**Background**

Owners of solar arrays lose yield to dust, pollen and bird droppings. Cleaning crews now walk beside the rows with brushes on poles. A specialist maker of cleaning equipment, selling through dealers, needs a tracked, remote-controlled robot that drives over the modules and brushes them, wet or dry. Dealers will demonstrate, repair and hire it out. Volume is 300 a year.

**Goals**

- Clean a strip at least 1000 mm wide in one pass, at 20 m/min or more.
- Work four hours of ordinary cleaning on one charge.
- Let the user set how hard the brush bears, up to 15 mm of bristle engagement, and follow steps between modules unaided.
- Sense the array's edges, forwards and backwards, and stop there.
- Keep the water hose out from under the machine, whichever way it drives.
- Let a dealer change a track, a brush or a motor with hand tools.

**Constraints**

- Slopes up to 20 degrees, wet glass, gaps up to 50 mm and steps up to 10 mm between modules.
- It must stay on the array with its brush past the edge and the hose pulling.
- Nothing hard may touch the glass.
- Water: 10 bar, with up to 25 L/min available, through a trailing hose 15 mm in outside diameter. Full of water, the hose pulls with 40 N.
- Electrical rating: 24 V, 350 W of motors.
- Protection to IP54; full sun and wash water.
- Two people carry it: at most 45 kg without the supply hose.
- It travels flat between a van's wheel arches, 1350 mm apart, below a shelf 400 mm above the floor.

**Design reasoning**

### What the slope, the hose and the edge ask

The design mass is 44 kg, or 432 N, with the ballast in the tail. On 20 degrees gravity pulls with 432 × sin 20° = 148 N. The hose adds 40 N. The brush at rated torque drags with 4.8 N m / 0.0695 m = 69 N. Together that is 257 N on the tracks.

The hardest case for balance is the robot facing downhill, brush past the edge, hose pulling down ahead of it. It then tips about the front track wheels, so mass belongs at the rear.

### Four layout choices

| Question | Chosen | Alternative | Why the alternative loses |
|---|---|---|---|
| Brush | One roller, 139 × 1100, across the front | Two 550 mm discs | With the same gap behind them, the discs' centres lie about 530 mm ahead of the front wheels; the roller's lies 328 |
| Brush drive | Motor behind the head's beam, belt at the end | Motor in line with the roller | Even with its shaft inside the roller, 578 + 578 + 176 of motor = 1332 mm, which leaves 9 a side between the wheel arches |
| Hose | Swinging boom on the lid | Fixed inlet at the rear | The tracks run over the hose in reverse |
| Batteries | Right aft, over the travel motors | 175 mm further forward | On 20 degrees, 8.4 kg there takes 14 N m from the 44 that hold the tail down, which leaves 30; the hose takes 36 |

The boom's tip stands 775 mm from its swivel. The robot's furthest corner, on the belt cover, is about 675 mm away, so the hose drops outside the machine at every angle.

### Tracks that bridge the gaps

Each side has a T10 belt, 65 wide and 1050 long, with a diamond rubber tread. It runs over two 28-tooth wheels 385 mm apart and four toothed rollers. The lower supports stand 60 to 90 mm apart, so a 50 mm gap takes away only one at a time. A rib along the belt runs in a groove in every wheel and roller, and guides it without flanges.

The axles are cantilevered from a 5 mm plate, so a belt goes on from the side. With the idler 24 mm back the belt passes over the teeth; a nut then draws it forward. Even with the whole 432 N on one roller, 33 mm out on its 10 mm journal, bending is about 145 MPa, where 303 yields at about 200, as long as the lock nut keeps the axle's shoulder seated.

### Torque at each axis

| Axis | Needed | Given |
|---|---|---|
| Each track | 257 N × 0.0446 m / 2 = 5.7 N m; a skid turn at a friction of 0.8 adds 0.8 × 432 N × 0.385 m / (4 × 0.545 m) × 0.0446 m = 2.7 | 9 N m rated, 18 peak |
| Brush | Up to its motor's rating | 4.8 N m at 250 rpm |
| Head | None: it rests by its own weight | Free to 40 degrees up, and down to the depth stop, 11 at most |
| Boom | The hose turns it: 6 N m / 0.775 m = 8 N | Three rubber rings give the drag |

Each travel motor has a spring brake. Its shaft enters a separate drive shaft on two 6804 bearings, so the wheel's side load stays out of the gearbox.

### A head that floats and stops

The head hangs on two 10 mm pins across the robot and rides up over steps. A 6 mm depth plate reaches under the cross beam, where a rubber buffer stops the fall. Sliding the plate 20 mm lowers the roller 19 mm from first touch.

The brush belt pulls 4.8 N m / 0.0191 m = 251 N, 28 mm from the motor's face. That is 7 N m on the gearbox's bearings. The motor plate therefore has a hub with its own 6901 bearing, 12 mm from that face.

### Water through a turning joint

The boom turns on acetal bushes round a steel post. The union that rises through the post carries only water; the post takes the hose's 31 N m. Four 130-degree nozzles stand 268 mm apart. With the head right down each fan is about 300 mm wide, and together they cover about 1100.

### Materials and processes at 300 a year

Sheet, bar and profile need no tools of their own, so most pieces start there.

| Pieces | Material | Process and what it asks |
|---|---|---|
| Hull, lid, hood, sensor brackets | 5052-H32 | Punched or laser-cut, bent; holes close to bends drilled afterwards |
| Rails, cross beam, head beam | 6063-T6 profile, 20 × 40 | Sawn, drilled, tapped |
| Track, drive and end plates | 6061-T6 | Laser-cut; bearing seats machined |
| Lugs, head brackets, motor plate | 6061-T6 | Milled from block |
| Bearing housings | 6061-T6 | Turned, then drilled in a jig |
| Shafts, axles, pins | Stainless 303 | Turned |
| Tail ballast | Mild steel bar, 50 × 20 | Sawn, drilled, tapped, zinc-plated |
| Track wheels and rollers | Acetal | Hobbed from rod, which makes parallel teeth |
| Boom | 6061-T6 tube | Sawn, milled, welded |
| Swivel bracket and post | Stainless 304 | Laser-cut and bent; turned; welded |
| Splash flap | Clear PET | Laser-cut, rolled |
| Belt cover | ASA | Moulded: 2 to 2.4 mm walls, 1 degree of draft |

Bought: motors, belts, pulleys, sealed bearings, roller brush, two 24 V 26 Ah packs, radio, ultrasonic sensors, relay, beacon, handles, latches, hinges and water fittings.

### Leads that cross moving joints

The brush lead leaves the left wall ahead of the track, loops over the cross beam under a clip and ends in a waterproof plug. The lid's leads loop along the hinges. A 10 mm water tube bridges from lid to head. A red mushroom button at the rear drops the main relay and sets both brakes. It stays in until it is turned, as a second push on a plain button would switch the power back on; even then the motors wait for a start from the remote control. Its body is 22 mm across, and the packs leave it 28.

### Building and mending it

1. Weld and coat the hull; bolt in the tail ballast; add rails, cross beam and track frames.
2. Fit motors, rollers, wheels and belts; tension them.
3. Add tray, wiring, deck and packs.
4. Hinge on the lid, then fit the boom.
5. Pin on the finished head.

A worn roller comes out once the screws of its two stub shafts are undone and the right end plate is off. For a travel motor, take off the belt and wheel, undo four screws, and lift out packs and tray; the bearing housing stays. The packs charge through a socket in the hull's wall with the lid shut. Before the lid is opened, the supply hose is uncoupled.

### Check against the brief

| Target | Verdict |
|---|---|
| 1000 mm strip | Met: 1100 |
| 20 m/min | Met: 0.28 m × 80 rpm = 22.4 |
| Four hours | To be tested: 1248 Wh / about 250 W = 5 h; at a steady 350 W only 3.6 h |
| Brush depth 15 mm, following steps | Missed for steps down. The stop allows 19; whether the head's weight bends the bristles that far is to be tested. The head rides up steps by itself; at a 10 mm step down its stop holds it, so a setting under 10 loses touch until the tracks are down too. Before release, adjustable springs that carry part of the head's weight must set the brush instead, with the stop left at its lowest; their force has to come from the bristle test, done with the brush turning, wet and dry, as its drag pulls the head down. The model doesn't have these springs yet |
| Gaps 50, steps 10 | Gaps bridged; plates and nose skids clear the glass by 14; climbing to be tested |
| Stop at edges | To be tested: at full speed the nose skids follow the front sensors by 68 mm, 0.18 s, and the rear axles follow the rear sensors by 92 mm, 0.25 s; slowing down at 1.5 m/s² takes 46 mm of either. But a 50 mm gap looks like an edge at first, and 50 + 46 = 96 overruns both, so the controller must brake at once and creep on until it can tell; that is still to be worked out |
| Hose kept clear | To be tested: the boom drops the hose outside the machine at every angle, but slack hose can still lie in its path, so something must take it in, such as a sprung reel at the supply; none is chosen yet |
| Hand-tool service | Met for track, brush and brush motor, which is changed as one with its plate and bonded bearing; to be tested for a travel motor, whose wheel is a light press fit and must be drawn off first |
| 20 degrees | Torque met, at the full 45 kg too: (151 + 40 + 69) N × 0.0446 m / 2 = 5.8 N m a track, and 2.8 more in a skid turn, of 9 rated and 18 peak. Grip to be tested: 257 N over 406 N asks for friction of at least 0.63 on wet glass; if the tread gives less, the brush's torque must be limited, as without its drag the figure is 0.46 |
| Stays on at the edge | Flat standing met at 20 degrees: 43.9 N m against the hose's 36.0, see below. A hard stop on the spring brakes is to be tested |
| Nothing hard on glass | Belts, bristles and skids are soft; to be tested where a tipped robot backs its hanging head up over the module's edge |
| 10 bar, 25 L/min | Flow met: 4 × 5.5 = 22 L/min. The hose is bought for 40 bar, the push-in fittings for just 10, which their makers must confirm for hot days; the 10 mm tube's rating is still to be specified, and leaks are to be tested |
| 24 V, 350 W | Met: 2 × 100 + 150 |
| IP54, full sun | To be tested; how hot packs and drivers get in the closed hull must be worked out first |
| 45 kg | To be tested: the pieces come to 43.4 kg with the ballast, and leads and the boards' parts bring them to about 44. That leaves 1 kg for the head's springs, so weigh the first one |
| 1350 wide, 400 high | Met with the boom turned lengthwise: 1194 and 340 |

The weak spot is balance. Without ballast the pieces weigh 40.3 kg, or 395 N, and their centre of mass is estimated 124 mm behind the front axles and 109 above the glass. In the worst pose, on 20 degrees, that gives 395 N × (0.124 m × cos 20° − 0.109 m × sin 20°) = 31.3 N m. The hose takes 40 N × (0.853 m × cos 20° + 0.288 m × sin 20°) = 36.0, so the robot would lean forward beyond about 15 degrees. A steel bar of 3.1 kg, 50 × 20 × 400, is therefore bolted inside the hull's rear slope, 457 mm behind the front axles. It adds 12.6 N m, which leaves 7.9 in hand. Slowing down at 1.5 m/s² takes 6.8 of them, so the controller must start and stop the tracks no harder than that. The 1.1 left is worth only 3 mm of the estimated centre of mass, which must be measured before the limit is set. The head's springs are still to come: 1 kg of them 200 mm ahead of the front axles would take about 2 N m, more than the 1.1 then left, so this limit must be worked out again with them.

The spring brakes can bite harder, when the button is pressed or the power fails. The robot may then still lean some 8 degrees forward onto two rubber skids. They land 68 mm behind the edge sensors, so on glass if it has stopped within that distance, and it should be able to back away. A robot that tips there can fall on someone, so this needs a trial on a real slope before release.

design.py (build123d, millimetres) builds the pieces and their assembly, and ends with product, the parts list, where each made piece names the folder of its shop programs. Its other words: bodies: what moves as one, the first standing still; joins: how the copies of a body hold; joints: a tree, each at 0 in the pose drawn; holds_by: the pair that keeps a setting, or hand, or load; stops: copies that meet at the end of a range; couples: gears, screws, belts and cables; rolls: how it runs on the floor; cables: drawn only; order: each copy with the way it comes from, and how far; show: about six seconds of the product at work; along: threaded on before the wire is fixed; digs: goes into the ground; yearly: how many are made in a year; spec: the ratings, loads, sizes and flows of such a product; drives: what moves each axis. Part 1 of 4:

FILE: design.py
"""Tracked solar panel cleaning robot: x to the right, y forward from the rear panel, z up from the glass."""

import math
from functools import cache

from build123d import *


# Hull and lid
HULL_HALF, HULL_LENGTH, HULL_TOP, HULL_T = 213, 620, 172, 2
FLOOR_Z, FRONT_KNEE, BOW_RAKE, WALL_T = 18, 138, 22.5, 3  # the floor leaves the walls' welds room under motors and housings
REAR_KNEE = 72
FLOOR_TOP = FLOOR_Z + HULL_T
WALL_IN = HULL_HALF - WALL_T
BEAD_PITCH, BEAD_Z, BEAD_L, BEAD_W, BEAD_H = 122, 91, 80, 16, 3
BUTTON_Z, PANEL_HOLE = 150, 22.2
LID_HALF, LID_TOP, LID_SKIRT, LID_LIP, LID_T = 210, 205, 30, 8, 2
LID_RIM = LID_TOP - LID_SKIRT
SEAL_SQUEEZE = 1.6
BEACON_Y, BEACON_D, BEACON_BASE, BEACON_H = 103, 53, 10, 43
LATCH_X, LATCH_Z, LATCH_REACH, LATCH_STUDS = 147, 162, 20, (-8, -20)
CATCH_HOLES = [(8, -8), (8, 8)]
HINGE_X, HINGE_RISE, HINGE_T, HINGE_HOLES = 140, 8, 6, (16, 18)  # friction hinges
HINGE_Z = (HULL_TOP + LID_RIM) / 2
HINGE_BAR, HINGE_BAR_EDGE = (350, 17, 6), 5.5  # spreads the hinges' torque along wall and skirt
AERIAL_AT, AERIAL_HOLE = (-75, 380), 6.5  # upright on the lid, where the boom swings 22 over it
BOW_GLAND_X, BOW_GLAND_Z = 150, 95
SKID_X, SKID_Z, SKID_D, SKID_H, SKID_STUD = 185, 38, 30, 30, 20  # two buffers on the bow, behind the front sensors, catch the robot 8 degrees nose down
BALLAST, BALLAST_SCREWS_X, BALLAST_THREAD = (400, 50, 20), (-150, 0, 150), 12  # a steel bar inside the rear slope keeps the tail down at the array's edge
BRUSH_GLAND = (575, 93)  # y, z: under the rail, ahead of the track
CHARGE_AT = (100, 135)  # y, z of the charge socket on the left, and of a vent on the right
TRAY_EAR_Y, TRAY_PITCH, TRAY_SCREW_Z = 98, 50, 97  # the battery tray's screws, whose ends stand out of the walls

# Frame of 20 x 40 profile with 6 mm slots, for M5 slot nuts
PROFILE_W, PROFILE_H, SLOT_PITCH, PROFILE_CORE = 20, 40, 20, 4.2
SLOT_OPEN, SLOT_LIP, SLOT_WIDE, SLOT_DEEP, SLOT_FLOOR = 6.2, 1.6, 11, 6.1, 5.6
SLOTS = (-SLOT_PITCH / 2, SLOT_PITCH / 2)
END_THREAD, FRAME_HOLE, FRAME_SINK = 18, 6, 10  # the cross beam's holes take up the hull's width
FRAME_Z, RAIL_START, CROSS_Y, CROSS_HALF = 126, 144, 622, 342
RAIL_X, RAIL_OUT = HULL_HALF + PROFILE_W / 2, HULL_HALF + PROFILE_W
CROSS_FRONT = CROSS_Y + PROFILE_W
RAIL_SCREWS_Y = (180, 370, 560)
SPARE_NUTS_Y, SPARE_SCREW = (162, 581), 6  # in the rails' top slots, each locked by a set screw
HANDLE_Y, HANDLE_HALF, HANDLE_GRIP, HANDLE_REACH, HANDLE_T, HANDLE_H = 346, 73, 50, 57, 18, 22
HANDLE_SCREWS, HANDLE_FOOT = 66, 5

# Running gear: T10 belts with a rubber tread
TRACK_PITCH, TRACK_TEETH, WHEEL_TEETH, ROLLER_TEETH = 10, 105, 28, 12
TRACK_W, TRACK_IN, AXLE_Z, DRIVE_Y = 65, 240, 53, 107.5
TRACK_CORD = 0.93  # the pitch line above the teeth's land
HOBBED = {  # hobbed in the rod and then topped, the teeth leave T10 grooves 6.6 wide and 2.9 deep
    teeth: dict(module=3, pressure_angle=25, shift=shift, backlash=backlash) for teeth, shift, backlash in ((WHEEL_TEETH, 0.83, 2.3), (ROLLER_TEETH, 0.33, 2.6))
}
TRACK_GUIDE, GUIDE_GROOVE = (13, 8.5, 6.5), (14, 8.8, 7.5)  # the K13 rib along the belt's middle, and its groove: wide, narrow, deep
TRACK_TOOTH, ROOT_R = [(1.75, 2.5), (2.65, 0)], 0.8  # half a T10 tooth: along the belt, below the land; the radius in the wheels' grooves
TREAD_DEPTH, TREAD_ROWS, TREAD_ACROSS, TREAD_FILL = 1.5, 160, 7, 0.8
TRACK_SPAN = (TRACK_TEETH - WHEEL_TEETH) * TRACK_PITCH / 2
IDLER_Y = DRIVE_Y + TRACK_SPAN
WHEEL_R, ROLLER_R = (n * TRACK_PITCH / (2 * math.pi) - TRACK_CORD for n in (WHEEL_TEETH, ROLLER_TEETH))
ROLLER_Z = AXLE_Z - WHEEL_R + ROLLER_R
ROLLERS_Y = [DRIVE_Y + TRACK_SPAN / 2 + pair + each for pair in (-75, 75) for each in (-30, 30)]
WHEEL_X, WHEEL_L, WHEEL_RIM, WHEEL_SPOKES, SPOKE_W = TRACK_IN - 0.5, 70, 74, 7, 4
GUIDE_Z = TRACK_IN + TRACK_W / 2 - WHEEL_X
HUB_START, HUB_D, HUB_HEX, HUB_GRIP, POCKET_DEPTH, POCKET_R, ROLLER_BORE = 22, 38, 22, 0.05, 26, 5.2, 15
PLATE_T, PLATE_LOW, PLATE_TOP, PLATE_SCREWS_Y = 5, 14, 124, (170, 270, 370, 470)
PLATE_OUT = RAIL_OUT + PLATE_T
SPACER_AT, SPACER_D = (165, 72), 20
SLIDE_REACH, SLIDE_W, SLIDE_T, IDLER_TRAVEL = (12, 20), 20, 16, (-24, 4)  # carries the idler's axle: back until the track's rib passes over the teeth, forward to tension it
JACK_T, JACK_ENDS, JACK_HOLES = 12, (-8, 32), (11, 25)  # the block that the jack nut bears on
JACK_L, JACK_GRIP = 60, 12  # the jack screw is set in the slide with strong threadlocker, and keeps its nut over the whole travel
JACK_X, JACK_Y = RAIL_OUT - SLIDE_T / 2, IDLER_Y + SLIDE_REACH[1] + IDLER_TRAVEL[1] + JACK_T / 2
IDLER_KEY, ROLLER_KEY, KEY_PLAY, SOCKET_DEPTH, SOCKET_DRILLED = 6, 5, 0.06, 5, 6  # a key's socket in each axle's end
AXLE_THREAD, AXIAL_PLAY = 17, 0.5  # M5 behind the socket; the play lets the acetal grow between its bearings
HOUSING_D, NOSE_D, HOUSING_L, HOUSING_BORE, HOUSING_SEATS, HOUSING_THREAD = 60, 38, 48, 29, (12.8, 33), 13
HOUSING_RELIEF = 2  # the flange's rim stands off the floor's weld
SPIGOT_D, SPIGOT_L, HOUSING_GROOVE, HOUSING_RING = 35, 2.5, (2.5, 1.4), (35.5, 1.8)  # locates the housing in the wall; the O-ring lies round it
SHAFT_START, SEAL_D, SHAFT_SOCKET, CAP_THREAD = 3, 22, 26.5, 15
MOTOR_SHAFT, KEY, KEY_L, KEY_DEPTH = 12, 4, 20, 2.5  # DIN 6885 key
KEYWAY_TOP, KEYWAY_L, KEYWAY_RELIEF = MOTOR_SHAFT / 2 + 1.8, 23.5, 16.4  # DIN 6885 hub keyway, 0.3 over the key, and the groove that it runs out in
TRAVEL_MOTOR = dict(d=56, gear=62, length=188, boss=(32, 5.5), pcd=48, thread=5, shaft=32, key=20)
BEARINGS = {"6001": (12, 28, 8, 17.1), "6804": (20, 32, 7, 23.8), "6900": (10, 22, 6, 13.8), "6901": (12, 24, 6, 15.8)}  # stainless, 2RS: bore, outside, width, inner ring
BEARING_GRIP, BEARING_PLAY = 0.01, 0.02  # of a pressed ring and of a sliding one, in metal
WHEEL_GRIP, ROLLER_GRIP = 0.2, 0.15  # acetal grows away from the rings in the sun; these seats still grip at 85 C
ARM_SEAT, WHEEL_SEAT, ROLLER_BEARING_SEAT = ((BEARINGS[size][1] - grip, BEARINGS[size][2]) for size, grip in (("6901", BEARING_GRIP), ("6001", WHEEL_GRIP), ("6900", ROLLER_GRIP)))
CIRCLIPS = {20: (1.2, 19, 2.6, 4), 45: (1.75, 42.5, 4.7, 6.7)}  # DIN 471: thickness, groove, width, lug

# Edge sensors
SENSOR, SENSOR_H, SENSOR_PITCH, BRACKET_T = 30, 40, 22, 3
REAR_SENSOR = (234, 15, 122)  # middle of the sensor's top
FRONT_SENSOR = (329, 666, 112)
SENSOR_EAR, SENSOR_SCREWS, SENSOR_LEAD = 28, (6, 18), 20
REAR_GLAND = (50, REAR_SENSOR[2] - SENSOR_LEAD)  # y, z

# Head: u runs along the arms from the pins, w up along the beam's face
PIVOT_Y, HEAD_TILT, HEAD_LIFT, HEAD_DROP = 714, 28, 40, 11
BEAM_U, BEAM_HALF, BEAM_ENTRY_X, BEAM_ENTRY_D = 28, 570, 362, 10
BRACKET_X, TEE_BASE, PIN_D, PIN_L, PIN_HEAD, PIN_HOLE = 278, 6, 10, 36, (16, 4), (2, 31.4)
HEAD_BRACKET = dict(wide=70, ear=12, reach=BEAM_U, nose=14, bore=PIN_D, screws=28, straight=TEE_BASE, lead=2)
LUG = dict(wide=62, ear=14, reach=PIVOT_Y - CROSS_FRONT, nose=15, bore=12, screws=22, straight=42)
BUSH_COLLAR, HEAD_PLAY, LEAD_ARC, LEAD_RUN = 1, 0.5, 55, 9  # the ears' chamfers lead them past the bushes' collars
LUG_X = BRACKET_X - HEAD_BRACKET["ear"] / 2 - HEAD_PLAY - BUSH_COLLAR - LUG["ear"] / 2
ROLLER_U, BRUSH_MOTOR_U, ARM_T, ARM_R, DRIVE_R, ARM_HOLE = 120, -5, 8, 24, 28, 20
BRUSH_R, BRUSH_HUB, BRUSH_L, RING_PITCH, RING_TUFTS = 69.5, 44, 1100, 22, 36
TUBE_SIDE, TUBE_WALL, TUBE_BOLT, STUB_X, STUB_PLUG = 25, 2, 7.5, 562, 30
TUBE_HALF, TUBE_HOLE = STUB_X - 1, 6.2  # the stubs find their place between the bearings before their screws are tightened
BRUSH_MOTOR = dict(d=52, gear=50, length=176, boss=(28, 4), pcd=42, thread=4, shaft=46, key=32)
MOTOR_GLAND, MOTOR_GLAND_AT = (12, 16), (36, 55, 58)  # an elbow under the motor: across, long; its radius, angle and distance from the face
TAKE_UP, CARRIER_FRONT, CARRIER_SCREWS, CARRIER_SLOT = 2, 31, (25, 11), 5.5  # the motor's plate slides this far either way to tension the belt
CARRIER_HUB, CARRIER_LIP, CARRIER_LEAD = 30, 1, 0.5  # its hub reaches through the drive plate, with a 6901 bearing that takes the belt's pull beside the pulley
SHAFT_WINDOW = CARRIER_HUB + 0.5
BOND_GAP = 0.1  # filled with retaining compound, in which that bearing lines up with the gearbox's own
BELT_PITCH, BELT_W, PULLEY_TEETH, PULLEY_L, PULLEY_HUB, PULLEY_GAP, BELT_CORD = 5, 15, 24, 28, 8, 2, 0.57  # HTD 5M
BELT_TOOTH = [(0.6, 1.95), (1.1, 1.6), (1.4, 1), (1.6, 0)]
BELT_SPAN = ROLLER_U - BRUSH_MOTOR_U
GUARD_DEPTH, GUARD_WALL, GUARD_SCREWS_U = 38, 2.4, (26, 90)
COVER_X, COVER_HALF, COVER_T, COVER_LEGS, COVER_SCREWS_X = (-555, -392), 28.5, 1.5, (46, 0), (-540, -407)
COVER_SPACER, COVER_REAR = COVER_HALF - COVER_T - PROFILE_H / 2, BRUSH_MOTOR_U - TAKE_UP - COVER_HALF
DEPTH_HALF, DEPTH_T, DEPTH_TOP, DEPTH_SLOT_X, DEPTH_TRAVEL, DEPTH_SPARE = 50, 6, 40, 30, 20, 2
BUFFER_D, BUFFER_H, BUFFER_STUD, BUFFER_Y = 20, 20, 18, 638
HOOD_T, HOOD_TOP, HOOD_HALF, HOOD_REAR, HOOD_FRONT = 3, 151, 550, 828, 862
HOOD_ARM_X, HOOD_ARM_W, HOOD_TIE = 217, 40, (764, 782)
HOOD_LIP, HOOD_DROP = 46, 60  # front flange
FLAP_T, FLAP_HALF, FLAP_R, FLAP_ARC, FLAP_WINDOW = 1, 568, 55, 90, (28, 12, 52)
BAR_W, BAR_T, BAR_HALF = 18, 3, 572
BAR_STUDS_X = [-540 + k * 216 for k in range(6)]
NOZZLES_X = [-402 + k * 268 for k in range(4)]
PIPE_D, PIPE_BORE, FITTING_D, FITTING_ARM, FITTING_STOP, PIPE_DOWN, FITTING_EYE = 10, 8, 18, 27, 9, 30, 14
PLUG_X, PLUG_D, PLUG_L, CLIP_REACH, CLIP_T = -120, 20, 70, 17, 1.6
LEAD_D, LEAD_CLIPS_X, LEAD_CLIP_REACH = 8, (-130, -225), 12
LOOP_CLIP_X = -216  # on the cross beam: it holds the brush lead's loop up, away from the track
TIE_X, TIE_LEAD, TIE_BAND = -356, (26, -23.5), (4.8, 1.2)  # the cable tie round the head's beam, and the u and w of the lead in it

# Boom and water union
SWIVEL_Y, BOOM_SWING, BOOM_Z, BOOM_D, BOOM_WALL, BOOM_END = 571, 13.6, 288, 38, 1.5, 769
BOOM_SLOT = (420, 76, 20)  # middle, length, width
BOOM_COLLAR, BOOM_PLUG, HOSE_D, HOSE_BORE, GUARD_D = 6, 15, 15, 8.5, 19
COLLAR_SCREW_Z = -8
TAIL_R, TAIL_ARC, TAIL_LEAN = 70, 40, 35
HAT_HALF, HAT_FOOT, HAT_L, HAT_H, HAT_T, HAT_SCREWS = 37, 54, 62, 41, 2.5, (47, 20)
POST_D, POST_BORE, POST_FOOT, POST_SPIGOT, POST_SHOULDER, POST_H = 45, 40, 51, 43, 6.5, 69.5
POST_FLARE = 3.5
SLEEVE_D, SLEEVE_BORE, SLEEVE_L, BUSH_L, BUSH_FLANGE = 54, 50, 55, 16, 1.5
DRAG_CORD, DRAG_RINGS_Z = 3, (21.5, 27.5, 33.5)
SLEEVE_Z = LID_TOP + HAT_H + POST_SHOULDER + BUSH_FLANGE
UNION_D, UNION_Z, UNION_H, UNION_PORT = 38, 298, 42, 28
UNION_JOURNAL, UNION_SEAT, UNION_COLLAR, UNION_RING, UNION_PCD, UNION_BORE = 14, 21, (20, 4), 3, 29, 8
STEM_D, STEM_THREAD, STEM_GROOVES, STEM_GROOVE = 17, (14, 1.5, 14), (7.5, 13.5), (10.8, 2.8)
FORK_X, FORK_T, FORK_GAP, FORK_PRONG = 36, 4, 20.2, 4  # stands under the hose's nipple and turns the union with the boom
FOOT_SIZE, FOOT_FLANGE, FOOT_SCREWS, FOOT_PORT = (24, 28, 34), (54, 4), 20, 12
FOOT_POINT = (-16, -9)  # the flange's rear edge, in the middle and at its ends
FOOT_SEAL, FOOT_CORD = (14.6, 2.6), 1.8  # the seat of the stem's O-ring
STEM_PILOT = (FOOT_SEAL[0] - 0.1, 1.5)  # enters that seat, and keeps the O-ring below its lead-in
FOOT_SEAT = STEM_PILOT[1] + FOOT_SEAL[1]
RING_LEAD_ANGLE, RING_LEAD_R = 20, 1  # lead-ins for O-rings, ISO 3601-2, each rounded into the face that squeezes the ring
FOOT_LEAD, UNION_LEAD, POST_LEAD, POST_GROOVE_LEAD = 1.2, 2, 2, 1  # their lengths
G14, G14_PITCH, G14_DRILL, G14_DEPTH = 13.16, 1.337, 11.8, 9  # G1/4, ISO 228
STIFFENER = (400, 70, 6)

# Inside the hull
BATTERY, BATTERY_Y, BATTERY_GAP = (158, 126, 112), 75, 28  # 56 cells 18650 each; right aft, over the motors, to balance head and hose; button and beacon reach into the gap
TRAY_Z, TRAY_T, TRAY_HALF, TRAY_LIP, TRAY_EAR, TRAY_PLAY = 84, 2, 184, 22, 72, 0.7
TRAY_TOP, BATTERY_X = TRAY_Z + TRAY_T, (BATTERY[0] + BATTERY_GAP) / 2
BATTERY_EDGE, BATTERY_SOCKET, STRAP_W, STRAP_T, STRAP_SLOT = 4, 20, 25, 1.5, (30, 3)
DECK, DECK_Y, DECK_RISE, DECK_T, DECK_POSTS = (370, 156), 250, 40, 3, [(x, y) for x in (-175, 175) for y in (-62, 28)]
DECK_TOP = FLOOR_TOP + DECK_RISE + DECK_T
BOARD_T, BOARD_LIFT, BOARD_EDGE = 1.6, 7, 5
DRIVER, DRIVERS_AT = (72, 64), [(x, -40) for x in (-125, -45, 35)]
CONTROLLER, CONTROLLER_AT = (130, 72), (-85, 38)
DRIVER_PLUGS, TERMINAL_PITCH, TERMINAL_H = dict(supply=(-24, 0), motor=(24, 0), signal=(0, 27)), 5.08, 10
CONTROLLER_PLUGS = dict(
    driver_1=(-42, -30), driver_2=(-20, -30), driver_3=(2, -30), encoder_1=(22, -30), encoder_2=(40, -30),
    sensor_1=(-44, 30), sensor_2=(-28, 30), sensor_3=(-12, 30), sensor_4=(4, 30), radio=(20, 30), beacon=(34, 30), relay=(46, 30),
    supply=(58, 12), brakes=(58, -10), rail=(-58, -12),
)
MODULES_AT = dict(receiver=(25, 40), relay=(85, 45), fuse=(140, 44), bus=(144, -35), branch=(98, -35))
MODULE_HOLES = dict(receiver=27, relay=22, fuse=24, bus=30, branch=30)
HARNESS_Y, HARNESS_Z, HARNESS_RISE, TRAY_CLIP_Y = (175, 250), 95, 9.5, 95
LID_CLIPS, BOW_CLIP = [(-40, 520), (-40, 340), (0, 180)], (80, 100)  # the last: x and z of the clip where the loop to the lid starts

# Fasteners
CLEAR = {3: 3.4, 4: 4.5, 5: 5.5, 6: 6.6, 8: 8.4, 10: 10.5}
PITCH = {3: 0.5, 4: 0.7, 5: 0.8, 6: 1, 8: 1.25, 10: 1.5}
CAP_HEAD = {3: (5.5, 2.5), 4: (7, 3), 5: (8.5, 4), 6: (10, 5)}  # ISO 4762: head, key
BUTTON_HEAD = {3: (5.7, 1.65, 2), 4: (7.6, 2.2, 2.5), 5: (9.5, 2.75, 3), 6: (10.5, 3.3, 4)}  # ISO 7380: head, height, key
NUTS = {3: (5.5, 2.4, 4), 4: (7, 3.2, 5), 5: (8, 4.7, 6.2), 6: (10, 5.2, 7), 8: (13, 6.8, 9.2), 10: (16, 8.4, 11.4)}  # flats, height, height with the insert
WASHERS, WIDE_WASHER = {5: (5.3, 10, 1), 8: (8.4, 16, 1.6), 10: (10.5, 20, 2)}, (5.3, 15, 1)  # ISO 7089, ISO 7093
SUNK_HEAD = 2.24  # ISO 10642: head to thread
CLINCH_HOLE, STANDOFF_HOLE = 5.4, 4.2

UP = (Align.CENTER, Align.CENTER, Align.MIN)
DOWN = (Align.CENTER, Align.CENTER, Align.MAX)
SIDES = (-1, 1)
HEAD = Location((0, PIVOT_Y, FRAME_Z), (-HEAD_TILT, 0, 0))
BOOM = Location((0, SWIVEL_Y, 0), (0, 0, -BOOM_SWING))
LIP = Location((0, HOOD_FRONT, HOOD_TOP), (-HOOD_DROP, 0, 0))


def at(point, z_dir=(0, 0, 1), x_dir=None):
    """A place whose z axis points along z_dir."""
    return Location(Plane(point, x_dir or ((0, 1, 0) if abs(z_dir[0]) > 0.9 else (1, 0, 0)), z_dir))


def polar(r, angle):
    return r * math.cos(math.radians(angle)), r * math.sin(math.radians(angle))


def grid(x, y):
    return [(i * x, j * y) for i in SIDES for j in SIDES]


def bolt_circle(d, count=4, start=45):
    return [polar(d / 2, start + k * 360 / count) for k in range(count)]


def turned(*corners):
    """Half the section of a round piece, from its corners: (diameter, z) or (diameter, z, chamfer)."""
    spots, points = [Vector(c[0] / 2, 0, c[1]) for c in corners], []
    for k, (corner, spot) in enumerate(zip(corners, spots)):
        beside = (spots[k - 1], spots[(k + 1) % len(spots)])
        points += [spot + (other - spot).normalized() * corner[2] for other in beside] if len(corner) > 2 else [spot]
    return Face(Wire.make_polygon(points))


def vee(r, z, wide, narrow, deep):
    """The corners of the guide's rib or groove, as (radius, z), below the radius r and about z."""
    return (r, z - wide / 2), (r - deep, z - narrow / 2), (r - deep, z + narrow / 2), (r, z + wide / 2)


def groove(d, z, fit=0):
    """The corners of a DIN 471 groove, starting at z, in a shaft that is larger than d by fit."""
    thick, floor = CIRCLIPS[d][:2]
    return (d + fit, z), (floor, z), (floor, z + thick + 0.1), (d + fit, z + thick + 0.1)


def taper(length):
    """By how much an O-ring's lead-in of that length changes the diameter."""
    return 2 * length * math.tan(math.radians(RING_LEAD_ANGLE))


def eased(section, *corners):
    """A round piece's section with those corners, (diameter, z), rounded for an O-ring to ride over."""
    return section.fillet_2d(RING_LEAD_R, [section.vertices().sort_by_distance((d / 2, 0, z))[0] for d, z in corners])


def folded(points, t, radius=None):
    """The section of a bent sheet: one face runs through the points, and the metal lies to their left."""
    points, radius = [Vector(p) for p in points], radius or t
    ways = [(b - a).normalized() for a, b in zip(points, points[1:])]
    lefts = [Vector(-w.Y, w.X) for w in ways]
    other = [p + (a + b) * (t / (1 + a.dot(b))) for p, a, b in zip(points, lefts[:1] + lefts, lefts + lefts[-1:])]
    face = Face(Wire.make_polygon(points + other[::-1]))
    for near, far, a, b in zip(points[1:], other[1:], ways, ways[1:]):
        inside, outside = (far, near) if a.cross(b).Z > 0 else (near, far)
        for corner, r in ((inside, radius), (outside, radius + t)):
            face = face.fillet_2d(r, [face.vertices().sort_by_distance(corner)[0]])
    return face if face.normal_at().Z > 0 else -face


def sheet_corners(part, t):
    """The edges that run through a sheet t thick at the corners of its outline."""
    return part.edges().filter_by(GeomType.LINE).filter_by(lambda edge: abs(edge.length - t) < 1e-4)


def drill_point(d):
    return d / 2 / math.tan(math.radians(59))


def tapped(d, depth, pitch=None, drilled=None):
    """The room of a blind thread below z = 0, with its tap drill and point."""
    pitch = pitch or PITCH[d]
    core, drilled = round(d - pitch, 1), drilled or depth + 3 * pitch
    section = turned((0, 0), (d, 0), (d, -depth), (core, -depth), (core, -drilled), (0, -drilled - drill_point(core)))
    return Solid.revolve(section, 360, Axis.Z)


# ---------------------------------------------------------------- hull and lid


def bow(x, z):
    """A place on the outside of the bow, looking out."""
    return at((x, HULL_LENGTH - (FRONT_KNEE - z) * math.tan(math.radians(BOW_RAKE)), z), (0, *polar(1, -BOW_RAKE)))


def hull_line(inset=0):
    """The hull's section from the rear rim, over the floor, to the front rim."""
    rear, chin, front = (inset * math.tan(math.radians(bend / 2)) for bend in (45, 90 - BOW_RAKE, BOW_RAKE))
    return [
        (inset, HULL_TOP), (inset, REAR_KNEE + rear), (REAR_KNEE - FLOOR_Z + rear, FLOOR_Z + inset),
        (bow(0, FLOOR_Z).position.Y - chin, FLOOR_Z + inset), (HULL_LENGTH - inset, FRONT_KNEE + front), (HULL_LENGTH - inset, HULL_TOP),
    ]


def bead(top):
    """A pressed bead on z = 0 whose flat top stands at that height."""
    slope = top + HULL_T
    wires = [SlotOverall(BEAD_L - 2 * BEAD_H + 2 * s, BEAD_W - 2 * BEAD_H + 2 * s, mode=Mode.PRIVATE).wire().moved(Location((0, 0, top - s))) for s in (slope, 0)]
    return Solid.make_loft(wires, ruled=True)


BEADS = [at((k * BEAD_PITCH, 0, BEAD_Z), (0, -1, 0)) for k in (-1, 0, 1)]
BOW_GLANDS = [bow(s * BOW_GLAND_X, BOW_GLAND_Z) for s in SIDES]
SKIDS = [bow(s * SKID_X, SKID_Z) for s in SIDES]
BALLAST_SCREWS = [at((x, (REAR_KNEE - FLOOR_Z) / 2, (REAR_KNEE + FLOOR_Z) / 2), (0, *polar(1, -135))) for x in BALLAST_SCREWS_X]
HINGES = [at((s * HINGE_X, HULL_LENGTH, HINGE_Z), (0, 1, 0), (0, 0, 1)) for s in SIDES]
LATCHES = [at((s * LATCH_X, 0, LATCH_Z), (0, -1, 0), (0, 0, 1)) for s in SIDES]
CATCHES = [latch * Location((LATCH_REACH, 0, 0)) for latch in LATCHES]


def hinge_holes(leaf):
    return [hinge * Location((leaf * HINGE_HOLES[0], s * HINGE_HOLES[1], 0)) for hinge in HINGES for s in SIDES]


def sheet_holes(places, d, depth=HULL_T):
    """Holes square through one wall."""
    return [Solid.make_cylinder(d / 2, depth + 2, Plane(place).offset(-depth - 1)) for place in places]


@cache
def make_hull():
    beads = [[bead(top).moved(place) for place in BEADS] for top in (BEAD_H, BEAD_H - HULL_T)]
    with BuildPart() as hull:
        extrude(Plane.YZ * folded(hull_line(), HULL_T), HULL_HALF, both=True)
        add(beads[0])
        add(beads[1], mode=Mode.SUBTRACT)
        add(sheet_holes([at((0, 0, BUTTON_Z), (0, -1, 0))], PANEL_HOLE), mode=Mode.SUBTRACT)
        add(sheet_holes([latch * Location((x, 0, 0)) for latch in LATCHES for x in LATCH_STUDS], CLEAR[4]), mode=Mode.SUBTRACT)
        add(sheet_holes(hinge_holes(-1), CLEAR[5]), mode=Mode.SUBTRACT)
        add(sheet_holes(BOW_GLANDS, 12.2), mode=Mode.SUBTRACT)
        add(sheet_holes(SKIDS, CLEAR[8]), mode=Mode.SUBTRACT)
        add(sheet_holes(BALLAST_SCREWS, CLEAR[6]), mode=Mode.SUBTRACT)
        add(sheet_holes([at((x, DECK_Y + y, FLOOR_TOP)) for x, y in DECK_POSTS], 4), mode=Mode.SUBTRACT)
    return hull.part


RAIL_HOLES = [(y, FRAME_Z + z) for y in RAIL_SCREWS_Y for z in SLOTS]
MOTOR_HOLES = [(DRIVE_Y + y, AXLE_Z + z) for y, z in bolt_circle(TRAVEL_MOTOR["pcd"])]
BLOCK_HOLES = [(JACK_Y, AXLE_Z + z) for z in JACK_HOLES]
HANDLE_HOLES = [(HANDLE_Y + s * HANDLE_SCREWS, FRAME_Z + SLOTS[1]) for s in SIDES]
EAR_HOLES = [(REAR_SENSOR[1] + s * SENSOR_SCREWS[0], REAR_SENSOR[2] + SENSOR_SCREWS[1]) for s in SIDES]
TRAY_HOLES = [(TRAY_EAR_Y + s * TRAY_PITCH / 2, TRAY_SCREW_Z) for s in SIDES]


@cache
def make_side_wall():
    with BuildPart() as wall:
        with BuildSketch() as flat:
            Polygon(*hull_line(HULL_T), align=None)
            fillet([v for v in flat.vertices() if v.Y < HULL_TOP], HULL_T)
            for spots, d in (
                (RAIL_HOLES + HANDLE_HOLES + MOTOR_HOLES + BLOCK_HOLES, CLEAR[5]), (EAR_HOLES, CLEAR[4]), ([SPACER_AT], CLEAR[6]),
                ([(DRIVE_Y, AXLE_Z)], SPIGOT_D + 0.2), ([BRUSH_GLAND, CHARGE_AT], 16.2), ([REAR_GLAND], 12.2), (TRAY_HOLES, CLINCH_HOLE),
            ):
                with Locations(*spots):
                    Circle(d / 2, mode=Mode.SUBTRACT)
        extrude(amount=WALL_T)
    return wall.part


HAT_HOLES = grid(*HAT_SCREWS)
FOOT_HOLES = [(s * FOOT_SCREWS, 0) for s in SIDES]


@cache
def make_lid():
    section = folded([(HULL_LENGTH, LID_RIM), (HULL_LENGTH, LID_TOP), (0, LID_TOP), (0, LID_RIM)], LID_T)
    with BuildPart() as lid:
        extrude(Plane.YZ * section, LID_HALF, both=True)
        with Locations((0, BEACON_Y, LID_TOP)):
            Hole(PANEL_HOLE / 2)
        with Locations((*AERIAL_AT, LID_TOP)):
            Hole(AERIAL_HOLE / 2)
        with Locations(*[(x, SWIVEL_Y + y, LID_TOP) for x, y in HAT_HOLES + FOOT_HOLES]):
            Hole(CLEAR[5] / 2)
        add(sheet_holes(hinge_holes(1), CLEAR[5]), mode=Mode.SUBTRACT)
        add(sheet_holes([catch * Location(hole) for catch in CATCHES for hole in CATCH_HOLES], CLEAR[3]), mode=Mode.SUBTRACT)
    return lid.part


@cache
def make_lid_side():
    """A skirt with its lip. It is welded in under the top and between the end skirts, so that the lid's corners are shut."""
    rim = LID_RIM + LID_T
    section = folded([(LID_HALF + LID_LIP, rim), (LID_HALF, rim), (LID_HALF, LID_TOP - LID_T)], LID_T)
    with BuildPart() as side:
        extrude(Plane.XZ * section, HULL_LENGTH / 2 - LID_T, both=True)
        fillet(sheet_corners(side, LID_T), LID_T)
    return side.part


@cache
def make_lid_stiffener():
    with BuildPart() as plate:
        with BuildSketch():
            RectangleRounded(*STIFFENER[:2], 5)
        extrude(amount=STIFFENER[2])
        with Locations(*HAT_HOLES, *FOOT_HOLES):
            Hole(2.5)
    return plate.part


@cache
def make_tail_ballast():
    threads = [tapped(6, BALLAST_THREAD).moved(at((x, 0, 0), (0, 0, -1))) for x in BALLAST_SCREWS_X]
    with BuildPart() as ballast:
        Box(*BALLAST, align=UP)
        add(threads, mode=Mode.SUBTRACT)
    return ballast.part


HINGE_BAR_HOLES = [(s * HINGE_X + k * HINGE_HOLES[1], 0) for s in SIDES for k in SIDES]


@cache
def make_hinge_bar():
    with BuildPart() as bar:
        with BuildSketch():
            with Locations((0, HINGE_BAR[1] / 2 - HINGE_BAR_EDGE)):
                RectangleRounded(*HINGE_BAR[:2], 2)
        extrude(amount=HINGE_BAR[2])
        with Locations(*HINGE_BAR_HOLES):
            Hole(2.5)
    return bar.part


# ---------------------------------------------------------------- frame


@cache
def profile_section():
    """The 20 x 40 profile: six slots, two cores and a hollow between them."""
    slope = SLOT_DEEP - (SLOT_WIDE - SLOT_FLOOR) / 2
    half = [(0, SLOT_OPEN / 2), (-SLOT_LIP, SLOT_OPEN / 2), (-SLOT_LIP, SLOT_WIDE / 2), (-slope, SLOT_WIDE / 2), (-SLOT_DEEP, SLOT_FLOOR / 2)]
    hollow = [(8.2, 2.9), (6, 2.9), (SLOT_FLOOR / 2, SLOT_DEEP)]
    hollow += [(-x, y) for x, y in hollow[::-1]]
    with BuildSketch(mode=Mode.PRIVATE) as section:
        RectangleRounded(PROFILE_W, PROFILE_H, 1.5)
        faces = [Location((s * PROFILE_W / 2, y), 90 - s * 90) for s in SIDES for y in SLOTS] + [Location((0, s * PROFILE_H / 2), s * 90) for s in SIDES]
        with Locations(*faces):
            Polygon(*half, *[(x, -y) for x, y in half[::-1]], align=None, mode=Mode.SUBTRACT)
        Polygon(*hollow, *[(-x, -y) for x, y in hollow], align=None, mode=Mode.SUBTRACT)
        with Locations(*[(0, y) for y in SLOTS]):
            Circle(PROFILE_CORE / 2, mode=Mode.SUBTRACT)
    return section.sketch


@cache
def make_side_rail():
    section = profile_section()
    with BuildPart() as rail:
        extrude(section, CROSS_Y - RAIL_START)
        with Locations(*[(0, y, 0) for y in SLOTS]):
            Cylinder(2.5, END_THREAD, align=UP, mode=Mode.SUBTRACT)
        with Locations(*[at((PROFILE_W / 2, z - FRAME_Z, CROSS_Y - y), (1, 0, 0)) for y, z in HANDLE_HOLES]):
            Hole(CLEAR[5] / 2)  # the handle's bolts pass through rail and wall, and locate the rail
    return rail.part


@cache
def make_cross_beam():
    section = profile_section()
    with BuildPart() as beam:
        extrude(section, CROSS_HALF, both=True)
        with Locations(*[at((PROFILE_W / 2, y, s * RAIL_X), (1, 0, 0)) for y in SLOTS for s in SIDES]):
            CounterBoreHole(FRAME_HOLE / 2, FRAME_SINK / 2, SLOT_DEEP)  # the screws bear on the core, below the slot's lips
    return beam.part


@cache
def make_head_beam():
    section = profile_section()
    with BuildPart() as beam:
        extrude(section, BEAM_HALF, both=True)
        with Locations(*[(0, y, s * BEAM_HALF) for y in SLOTS for s in SIDES]):
            Cylinder(2.5, 2 * END_THREAD, mode=Mode.SUBTRACT)
        with Locations(*[at((-PROFILE_W / 2, y, s * BEAM_ENTRY_X), (1, 0, 0)) for y in SLOTS for s in SIDES]):
            Cylinder(BEAM_ENTRY_D / 2, SLOT_LIP + 0.4, align=UP, mode=Mode.SUBTRACT)  # nuts can be dropped in here
    return beam.part


def sensor_holes(x, y):
    return [(x + i, y + j) for i, j in grid(SENSOR_PITCH / 2, SENSOR_PITCH / 2)]


@cache
def make_rear_sensor_bracket():
    reach = REAR_SENSOR[0] - HULL_HALF
    with BuildPart() as bracket:
        extrude(Plane.XZ * folded([(0, SENSOR_EAR), (0, 0), (reach + SENSOR / 2 + 1, 0)], BRACKET_T), SENSOR / 2 + 1, both=True)
        fillet(bracket.edges().filter_by(Axis.Z).group_by(Axis.X)[-1], 3)
        with Locations(*sensor_holes(reach, 0)):
            Hole(CLEAR[3] / 2)
        with Locations(*[at((0, s * SENSOR_SCREWS[0], SENSOR_SCREWS[1]), (1, 0, 0)) for s in SIDES]):
            Hole(CLEAR[4] / 2)
    return bracket.part


@cache
def make_front_sensor_bracket():
    reach, rise = FRONT_SENSOR[1] - CROSS_FRONT, FRAME_Z + PROFILE_H / 2 - FRONT_SENSOR[2]
    with BuildPart() as bracket:
        line = [(-PROFILE_W, rise), (BRACKET_T, rise), (BRACKET_T, 0), (reach + SENSOR / 2 + 1, 0)]
        extrude(Plane.YZ * folded(line, BRACKET_T), SENSOR / 2 + 1, both=True)
        fillet(sheet_corners(bracket, BRACKET_T), 3)
        with Locations(*sensor_holes(0, reach)):
            Hole(CLEAR[3] / 2)
        with Locations((0, -PROFILE_W / 2, rise)):
            Hole(CLEAR[5] / 2)
    return bracket.part


# ---------------------------------------------------------------- running gear

PLATE_HOLES = [(y, FRAME_Z + SLOTS[0]) for y in PLATE_SCREWS_Y]
FLANGE_THREADS = bolt_circle(TRAVEL_MOTOR["pcd"], start=0)
HOUSING_HOLES = [(DRIVE_Y + y, AXLE_Z + z) for y, z in FLANGE_THREADS]


@cache
def make_track_plate():
    rear, front, low, (back, ahead) = DRIVE_Y - 36, JACK_Y + JACK_T / 2 + 2, PLATE_LOW + 14, IDLER_TRAVEL
    with BuildPart() as plate:
        with BuildSketch() as flat:
            Polygon(
                (rear, low), (rear + 14, PLATE_LOW), (front - 14, PLATE_LOW), (front, low), (front, AXLE_Z + JACK_ENDS[1] + 4),
                (PLATE_SCREWS_Y[-1] + 10, PLATE_TOP), (RAIL_START, PLATE_TOP), (rear, AXLE_Z + 30), align=None,
            )
            fillet(flat.vertices(), 10)
            for spots, d in (
                (PLATE_HOLES + HOUSING_HOLES, CLEAR[5]), (BLOCK_HOLES, 5), ([SPACER_AT], CLEAR[6]),
                ([(y, ROLLER_Z) for y in ROLLERS_Y], CLEAR[8]), ([(DRIVE_Y, AXLE_Z)], NOSE_D + 0.3),
            ):
                with Locations(*spots):
                    Circle(d / 2, mode=Mode.SUBTRACT)
            with Locations((DRIVE_Y, AXLE_Z)):  # the heads of the motor's screws stand in four notches
                for angle in (-45, 45):
                    SlotCenterToCenter(TRAVEL_MOTOR["pcd"], 10, rotation=angle, mode=Mode.SUBTRACT)
            with Locations((IDLER_Y + (back + ahead) / 2, AXLE_Z)):  # the idler slides here to tension the track
                SlotCenterToCenter(ahead - back, 10.2, mode=Mode.SUBTRACT)
            with Locations((DRIVE_Y + TRACK_SPAN / 2, 76)):
                with GridLocations(78, 0, 3, 1):
                    RectangleRounded(62, 40, 10, mode=Mode.SUBTRACT)
        extrude(amount=PLATE_T)
    return plate.part


@cache
def make_plate_spacer():
    with BuildPart() as spacer:
        revolve(turned((6, 0), (SPACER_D, 0, 0.5), (SPACER_D, PROFILE_W, 0.5), (6, PROFILE_W)), Axis.Z)
    return spacer.part


@cache
def make_jack_block():
    low, high = JACK_ENDS
    with BuildPart() as block:
        with Locations((0, (low + high) / 2)):
            Box(JACK_T, high - low, PROFILE_W, align=UP)
        with Locations(*[(0, y, PROFILE_W) for y in JACK_HOLES], at((0, 0, JACK_X - HULL_HALF), (1, 0, 0))):
            Hole(CLEAR[5] / 2)
    return block.part


@cache
def make_idler_slide():
    """The axle screws into it and clamps it to the track plate; the jack screw and its nut draw it forward."""
    back, ahead = SLIDE_REACH
    with BuildPart() as slide:
        with Locations(((ahead - back) / 2, 0)):
            Box(back + ahead, SLIDE_W, SLIDE_T, align=UP)
        Hole(10 / 2)
        with Locations(at((ahead, 0, SLIDE_T / 2), (1, 0, 0))):
            Hole(5 / 2, ahead)
    return slide.part


def housing_blank():
    """One bore takes the motor's boss and the inner bearing, so that the two shafts run in line."""
    seat, (inner, outer) = BEARINGS["6804"][1] + BEARING_PLAY, HOUSING_SEATS
    return round_part(
        (seat, -SPIGOT_L, 0.5), (SPIGOT_D, -SPIGOT_L, 0.5), (SPIGOT_D, 0), (HOUSING_D, 0, HOUSING_RELIEF), (HOUSING_D, PROFILE_W, 0.5), (NOSE_D, PROFILE_W), (NOSE_D, HOUSING_L, 0.8),
        (seat, HOUSING_L, 0.5), (seat, outer), (HOUSING_BORE, outer), (HOUSING_BORE, inner), (seat, inner),
    )


@cache
def make_bearing_housing():
    blank, (wide, deep) = housing_blank(), HOUSING_GROOVE
    threads = [tapped(5, HOUSING_THREAD).moved(Location((x, y, PROFILE_W))) for x, y in FLANGE_THREADS]
    with BuildPart() as housing:
        add(blank)
        with Locations(*bolt_circle(TRAVEL_MOTOR["pcd"])):
            Hole(CLEAR[5] / 2)
        add(threads, mode=Mode.SUBTRACT)
        with BuildSketch():
            Circle(SPIGOT_D / 2 + wide)
            Circle(SPIGOT_D / 2, mode=Mode.SUBTRACT)
        extrude(amount=deep, mode=Mode.SUBTRACT)
    return housing.part


SPACER_L = HOUSING_SEATS[1] - HOUSING_SEATS[0] + 0.1
INNER_BEARING = HOUSING_SEATS[1] - SPACER_L - BEARINGS["6804"][2]


@cache
def make_bearing_spacer():
    """It carries the press force from one inner ring to the other; its waist keeps it in the middle until the shaft is in."""
    bore, _, _, ring = BEARINGS["6804"]
    waist = HOUSING_BORE - 0.6
    return round_part((bore + 0.2, 0), (ring, 0), (ring, 2), (waist, 2, 0.5), (waist, SPACER_L - 2, 0.5), (ring, SPACER_L - 2), (ring, SPACER_L), (bore + 0.2, SPACER_L))


HUB_SEAT = WHEEL_SEAT[1]
SHAFT_X = HULL_HALF + SHAFT_START
SHAFT_SHOULDER = HOUSING_SEATS[1] + BEARINGS["6804"][2] - SHAFT_START
SHAFT_CLIP = INNER_BEARING - SHAFT_START - CIRCLIPS[20][0] - 0.1
SHAFT_HEX, SHAFT_L = WHEEL_X + HUB_START + HUB_SEAT - SHAFT_X, WHEEL_X + WHEEL_L - HUB_SEAT + 0.1 - SHAFT_X
SHAFT_FLATS, SOCKET_LEAD = HUB_HEX + HUB_GRIP, 0.5


@cache
def make_drive_shaft():
    """The wheel is pushed onto a collar that fills its inner seat, and a parallel hexagon that drives it."""
    thread, journal, collar, corners = tapped(6, CAP_THREAD), BEARINGS["6804"][0] + BEARING_GRIP, WHEEL_SEAT[0] + HUB_GRIP, HUB_HEX + 3
    with BuildPart() as shaft:
        revolve(turned(
            (0, SHAFT_SOCKET + drill_point(MOTOR_SHAFT)), (MOTOR_SHAFT, SHAFT_SOCKET), (KEYWAY_RELIEF, SHAFT_SOCKET), (KEYWAY_RELIEF, KEYWAY_L), (MOTOR_SHAFT, KEYWAY_L),
            (MOTOR_SHAFT, 0, SOCKET_LEAD), (journal, 0, 0.4), *groove(20, SHAFT_CLIP, BEARING_GRIP), (journal, SHAFT_SHOULDER),
            (SEAL_D, SHAFT_SHOULDER, 0.4), (SEAL_D, SHAFT_HEX - HUB_SEAT + 0.5), (collar, SHAFT_HEX - HUB_SEAT + 0.5), (collar, SHAFT_HEX, 0.5), (corners, SHAFT_HEX), (corners, SHAFT_L, 2), (0, SHAFT_L),
        ), Axis.Z)
        with BuildSketch(Plane.XY.offset(SHAFT_HEX)):
            Circle(collar)
            RegularPolygon(SHAFT_FLATS / 2, 6, major_radius=False, mode=Mode.SUBTRACT)
        extrude(amount=SHAFT_L, mode=Mode.SUBTRACT)
        with BuildSketch():  # the keyway's roof holds the motor's key down, and leaves the bearing's seat whole
            Rectangle(KEYWAY_TOP, KEY, align=(Align.MIN, Align.CENTER))
        extrude(amount=KEYWAY_L, mode=Mode.SUBTRACT)
        add(thread.moved(Location((0, 0, SHAFT_L))), mode=Mode.SUBTRACT)
    return shaft.part


@cache
def make_wheel_cap():
    """It bears on the drive shaft's end, so that the screw clamps no plastic."""
    d = WHEEL_SEAT[0] - 0.1
    return round_part((CLEAR[6], 0), (d, 0, 0.5), (d, HUB_SEAT, 1), (CLEAR[6], HUB_SEAT))


WHEEL_SHOULDER, AXLE_END, AXLE_RUNOUT = WHEEL_X - PLATE_OUT, WHEEL_X + WHEEL_L + AXIAL_PLAY - PLATE_OUT, 3
IDLER_TAIL, ROLLER_TAIL = 1 - PLATE_T - SLIDE_T, -16


def axle(key, *corners):
    """A key in its end holds or turns it; the screw that keeps the wheel on goes in behind the key's socket."""
    thread = tapped(5, AXLE_THREAD).moved(Location((0, 0, AXLE_END)))
    with BuildPart() as part:
        revolve(turned(*corners, (0, AXLE_END)), Axis.Z)
        add(thread, mode=Mode.SUBTRACT)
        with Locations((0, 0, AXLE_END)):
            Cylinder(key / 2, SOCKET_DRILLED, align=DOWN, mode=Mode.SUBTRACT)  # room for the broach's chips
        with BuildSketch(Plane.XY.offset(AXLE_END)):
            RegularPolygon((key + KEY_PLAY) / 2, 6, major_radius=False)
        extrude(amount=-SOCKET_DEPTH, mode=Mode.SUBTRACT)
    return part.part


@cache
def make_idler_axle():
    seat, journal = WHEEL_SHOULDER + HUB_START, BEARINGS["6001"][0] - BEARING_PLAY
    return axle(IDLER_KEY, (0, IDLER_TAIL), (10, IDLER_TAIL, 1), (10, 0), (20, 0), (20, 6, 1), (15.5, 6), (15.5, seat), (journal, seat), (journal, AXLE_END, 0.6))


@cache
def make_roller_axle():
    journal = BEARINGS["6900"][0] - BEARING_PLAY
    return axle(ROLLER_KEY, (0, ROLLER_TAIL), (8, ROLLER_TAIL, 0.8), (8, 0), (13.5, 0), (13.5, WHEEL_SHOULDER), (journal, WHEEL_SHOULDER), (journal, AXLE_END, 0.6))

def tooth_gap(teeth, tip, module, pressure_angle, shift, backlash):
    """One groove as the hob leaves it, on the x axis."""
    pitch_r, angle = module * teeth / 2, math.radians(pressure_angle)
    base, root = pitch_r * math.cos(angle), pitch_r - (1.25 - shift) * module
    thick = module * (math.pi / 2 + 2 * shift * math.tan(angle)) - backlash
    involute, start = lambda a: math.tan(a) - a, max(base, root)
    half = lambda r: 180 / teeth - math.degrees(thick / 2 / pitch_r + involute(angle) - involute(math.acos(min(1, base / r))))
    near, far = ([polar(r, s * half(r)) for r in (root, start, (start + tip) / 2, tip + 0.2)] for s in SIDES)
    with BuildSketch(mode=Mode.PRIVATE) as gap:
        with BuildLine():
            for flank in (near, far):
                ThreePointArc(*flank[1:])
                if start > root:
                    Line(*flank[:2])
            RadiusArc(near[0], far[0], -root)
            Polyline(near[-1], (tip + 2, 0), far[-1])
        make_face()
        fillet(gap.vertices().group_by(Axis.X)[0], ROOT_R)
    return gap.sketch


def rim(r):
    """The outside of a wheel or roller, with the groove for the track's rib."""
    return (2 * r, 0, 0.5), *[(2 * radius, z) for radius, z in vee(r, GUIDE_Z, *GUIDE_GROOVE)], (2 * r, WHEEL_L, 0.5)


@cache
def wheel_pocket():
    """The room between two spokes, the first of which lies on the x axis."""
    with BuildSketch(mode=Mode.PRIVATE) as pockets:
        Circle(WHEEL_RIM / 2)
        Circle(HUB_D / 2, mode=Mode.SUBTRACT)
        with PolarLocations(WHEEL_RIM / 2, WHEEL_SPOKES):
            Rectangle(WHEEL_RIM, SPOKE_W, mode=Mode.SUBTRACT)
        fillet(pockets.vertices(), POCKET_R)
    return pockets.faces().sort_by_distance((*polar(HUB_D, 180 / WHEEL_SPOKES), 0))[0]


HUB_BORE = HUB_HEX - 0.5


def wheel_blank():
    """With seats for two 6001 bearings."""
    seat = WHEEL_SEAT[0]
    return round_part(
        (WHEEL_RIM, HUB_START), (WHEEL_RIM, 0, 0.5), *rim(WHEEL_R), (seat, WHEEL_L, 0.5), (seat, WHEEL_L - HUB_SEAT), (HUB_BORE, WHEEL_L - HUB_SEAT),
        (HUB_BORE, HUB_START + HUB_SEAT), (seat, HUB_START + HUB_SEAT), (seat, HUB_START, 0.5),
    )


@cache
def make_track_wheel():
    blank, gap, pocket = wheel_blank(), tooth_gap(WHEEL_TEETH, WHEEL_R, **HOBBED[WHEEL_TEETH]), wheel_pocket()
    with BuildPart() as wheel:
        add(blank)
        with BuildSketch():
            RegularPolygon(HUB_HEX / 2, 6, major_radius=False)  # takes the drive shaft
            with PolarLocations(0, WHEEL_TEETH):
                add(gap)
        extrude(amount=WHEEL_L, mode=Mode.SUBTRACT)
        with BuildSketch(Plane.XY.offset(WHEEL_L)):
            with PolarLocations(0, WHEEL_SPOKES):
                add(pocket)
        extrude(amount=-POCKET_DEPTH, mode=Mode.SUBTRACT)
    return wheel.part


def roller_blank():
    """With seats for two 6900 bearings."""
    seat, deep = ROLLER_BEARING_SEAT
    return round_part((seat, deep), (seat, 0, 0.5), *rim(ROLLER_R), (seat, WHEEL_L, 0.5), (seat, WHEEL_L - deep), (ROLLER_BORE, WHEEL_L - deep), (ROLLER_BORE, deep))


@cache
def make_track_roller():
    blank, gap = roller_blank(), tooth_gap(ROLLER_TEETH, ROLLER_R, **HOBBED[ROLLER_TEETH])
    with BuildPart() as roller:
        add(blank)
        with BuildSketch():
            with PolarLocations(0, ROLLER_TEETH):
                add(gap)
        extrude(amount=WHEEL_L, mode=Mode.SUBTRACT)
    return roller.part


# ---------------------------------------------------------------- head


def lead_path(nose):
    """A chamfer's way round an ear's nose: where it runs in, where its arc starts and ends, and where it runs out."""
    arc = Vector(polar(nose, 90 - LEAD_ARC))
    run = arc + Vector(polar(LEAD_RUN, -LEAD_ARC))
    return (-run.X, run.Y), (-arc.X, arc.Y), (arc.X, arc.Y), (run.X, run.Y)


def tee(wide, ear, reach, nose, bore, screws, straight, stop=None, lead=0):
    """A base with one tapered ear; the pin lies along z, and the base lies at -y. The head's bracket meets the flat of a stop."""
    root, half = Vector(PROFILE_H / 2, straight - reach), PROFILE_H / 2
    touch = polar(nose, math.degrees(math.atan2(root.Y, root.X) + math.acos(nose / root.length)))
    with BuildPart() as part:
        with Locations((0, TEE_BASE / 2 - reach, 0)):
            Box(PROFILE_H, TEE_BASE, wide)
        with BuildSketch():
            with BuildLine():
                Polyline((-touch[0], touch[1]), (-half, root.Y), (-half, -reach), (half, -reach), root, touch)
                ThreePointArc(touch, (0, nose), (-touch[0], touch[1]))
            make_face()
            if stop:
                flat, angle = BEAM_U - TEE_BASE, 90 + stop - HEAD_TILT
                heel = Vector(polar(flat, angle))
                Polygon((0, 0), polar(nose, angle - math.degrees(math.acos(nose / flat))), heel, heel + Vector(polar(12, angle + 90)), (-half, root.Y), align=None)
            Circle(bore / 2, mode=Mode.SUBTRACT)
        extrude(amount=ear / 2, both=True)
        for s in SIDES if lead else ():
            a, b, c, d = lead_path(nose)
            with BuildLine(Plane.XY.offset(s * ear / 2)) as path:
                run_in = Line(a, b)
                RadiusArc(b, c, nose)
                Line(c, d)
            with BuildSketch(Plane((*a, s * ear / 2), (0, 0, s), run_in % 0)):
                Polygon((0.5, s * (lead + 0.5)), (0.5, -s), (-lead - 1, -s), align=None)
            sweep(path=path.wire(), mode=Mode.SUBTRACT)
        with Locations(*[at((x, -reach, s * screws), (0, 1, 0)) for x in SLOTS for s in SIDES]):
            Hole(CLEAR[5] / 2)
    return part.part


@cache
def make_lug():
    return tee(**LUG, stop=HEAD_LIFT)


@cache
def make_head_bracket():
    return tee(**HEAD_BRACKET)


@cache
def make_head_pin():
    d, (head, high) = PIN_D - 0.05, PIN_HEAD
    with BuildPart() as pin:
        revolve(turned((0, -PIN_L), (d, -PIN_L, 1), (d, 0), (head, 0), (head, high, 1), (0, high)), Axis.Z)
        with Locations(at((0, 0, -PIN_HOLE[1]), (0, 1, 0))):
            Hole(PIN_HOLE[0] / 2)
    return pin.part


BEAM_HOLES = [(BEAM_U + PROFILE_W / 2, w) for w in SLOTS]
BRUSH_MOTOR_HOLES = bolt_circle(BRUSH_MOTOR["pcd"])
CARRIER_HOLES = [(CARRIER_SCREWS[0], s * CARRIER_SCREWS[1]) for s in SIDES]
CARRIER_H = 2 * ARM_T
MOTOR_PILOT = (BRUSH_MOTOR["boss"][0], BRUSH_MOTOR["boss"][1] + 0.5)
MOTOR_SEAT = (BEARINGS["6901"][1] + BOND_GAP, CARRIER_H - CARRIER_LIP)


@cache
def make_end_plate():
    (seat, deep), half = ARM_SEAT, PROFILE_H / 2
    with BuildPart() as plate:
        with BuildSketch():
            Polygon((BEAM_U, -half), (BEAM_U + PROFILE_W, -half), (ROLLER_U - 40, -ARM_R), (ROLLER_U, -ARM_R), (ROLLER_U, ARM_R), (ROLLER_U - 40, ARM_R), (BEAM_U + PROFILE_W, half), (BEAM_U, half), align=None)
            with Locations((ROLLER_U, 0)):
                Circle(ARM_R)
                Circle(ARM_HOLE / 2, mode=Mode.SUBTRACT)
        extrude(amount=ARM_T)
        with Locations((ROLLER_U, 0, 0)):
            Cylinder(seat / 2, deep, align=UP, mode=Mode.SUBTRACT)
        with Locations(*[(u, w, ARM_T) for u, w in BEAM_HOLES]):
            CounterSinkHole(CLEAR[5] / 2, 5 * SUNK_HEAD / 2, counter_sink_angle=90)
    return plate.part


@cache
def make_drive_plate():
    seat, deep = ARM_SEAT
    with BuildPart() as plate:
        with BuildSketch():
            with Locations((BRUSH_MOTOR_U + BELT_SPAN / 2, 0)):
                SlotCenterToCenter(BELT_SPAN, 2 * DRIVE_R)
            for spots, d in (([(ROLLER_U, 0)], ARM_HOLE), ([(u, 0) for u in GUARD_SCREWS_U], 4)):
                with Locations(*spots):
                    Circle(d / 2, mode=Mode.SUBTRACT)
            for spots, d in (([(0, 0)], SHAFT_WINDOW), (CARRIER_HOLES, CARRIER_SLOT)):
                with Locations(*[(BRUSH_MOTOR_U + u, w) for u, w in spots]):
                    SlotCenterToCenter(2 * TAKE_UP, d, mode=Mode.SUBTRACT)
        extrude(amount=ARM_T)
        with Locations((ROLLER_U, 0, 0)):
            Cylinder(seat / 2, deep, align=UP, mode=Mode.SUBTRACT)
        with Locations(*[(u, w, ARM_T) for u, w in BEAM_HOLES]):
            CounterSinkHole(CLEAR[5] / 2, 5 * SUNK_HEAD / 2, counter_sink_angle=90)
    return plate.part


@cache
def make_motor_plate():
    """It carries the brush motor and the bearing of its shaft, and is clamped behind the drive plate by two screws that stand between the belt's runs."""
    (pilot, recess), (seat, deep) = MOTOR_PILOT, MOTOR_SEAT
    with BuildPart() as plate:
        with BuildSketch() as flat:
            Circle(DRIVE_R)
            Rectangle(CARRIER_FRONT, 2 * DRIVE_R, align=(Align.MIN, Align.CENTER))
            fillet(flat.vertices().group_by(Axis.X)[-1], 6)
            Circle(CARRIER_HUB / 2, mode=Mode.SUBTRACT)
        extrude(amount=ARM_T)
        revolve(turned(
            (pilot, 0, CARRIER_LEAD), (CARRIER_HUB, 0), (CARRIER_HUB, CARRIER_H, CARRIER_LEAD), (ARM_HOLE, CARRIER_H),
            (ARM_HOLE, deep), (seat, deep), (seat, recess, CARRIER_LEAD), (pilot, recess),
        ), Axis.Z)
        with Locations(*CARRIER_HOLES):
            Hole(5 / 2)
        with Locations(*[(u, w, ARM_T) for u, w in BRUSH_MOTOR_HOLES]):
            CounterSinkHole(CLEAR[4] / 2, 4 * SUNK_HEAD / 2, counter_sink_angle=90)
    return plate.part


def drafted(outline, low, high, z0, z1):
    return Solid.make_loft([outline(size).wire().moved(Location((0, 0, z))) for size, z in ((low, z0), (high, z1))], ruled=True)


@cache
def make_belt_cover():
    lean, deep = GUARD_DEPTH * math.tan(math.radians(1)), GUARD_DEPTH - GUARD_WALL
    slot = lambda r: SlotCenterToCenter(BELT_SPAN, 2 * r, mode=Mode.PRIVATE)
    outside, inside = drafted(slot, DRIVE_R, DRIVE_R - lean, 0, GUARD_DEPTH), drafted(slot, DRIVE_R - GUARD_WALL, DRIVE_R - GUARD_WALL - lean, 0, deep)
    with BuildPart() as cover:
        with Locations((BRUSH_MOTOR_U + BELT_SPAN / 2, 0)):
            add(outside)
            chamfer(cover.edges().group_by(Axis.Z)[-1], 1.5)
            add(inside, mode=Mode.SUBTRACT)
        with Locations(*[(u, 0) for u in GUARD_SCREWS_U]):  # the screws sit at the bottom of two wells
            Cone(5.8, 5.8 + lean, GUARD_DEPTH - 1, align=UP)
            fillet(cover.edges().filter_by_position(Axis.Z, deep - 0.1, deep + 0.1), 1)
            Hole(CLEAR[4] / 2)
            with Locations((0, 0, GUARD_WALL)):
                Cone(3.8, 3.8 + lean, deep, align=UP, mode=Mode.SUBTRACT)
    return cover.part


@cache
def make_motor_cover():
    rear, (top, bottom) = COVER_REAR, COVER_LEGS
    with BuildPart() as cover:
        section = folded([(top, COVER_HALF), (rear, COVER_HALF), (rear, -COVER_HALF), (bottom, -COVER_HALF)], COVER_T)
        extrude(Plane.YZ.offset(COVER_X[0]) * section, COVER_X[1] - COVER_X[0])
        fillet(sheet_corners(cover, COVER_T), 3)
        with Locations(*[(x, BEAM_U + PROFILE_W / 2, COVER_HALF) for x in COVER_SCREWS_X]):
            Hole(CLEAR[5] / 2, COVER_T)
    return cover.part
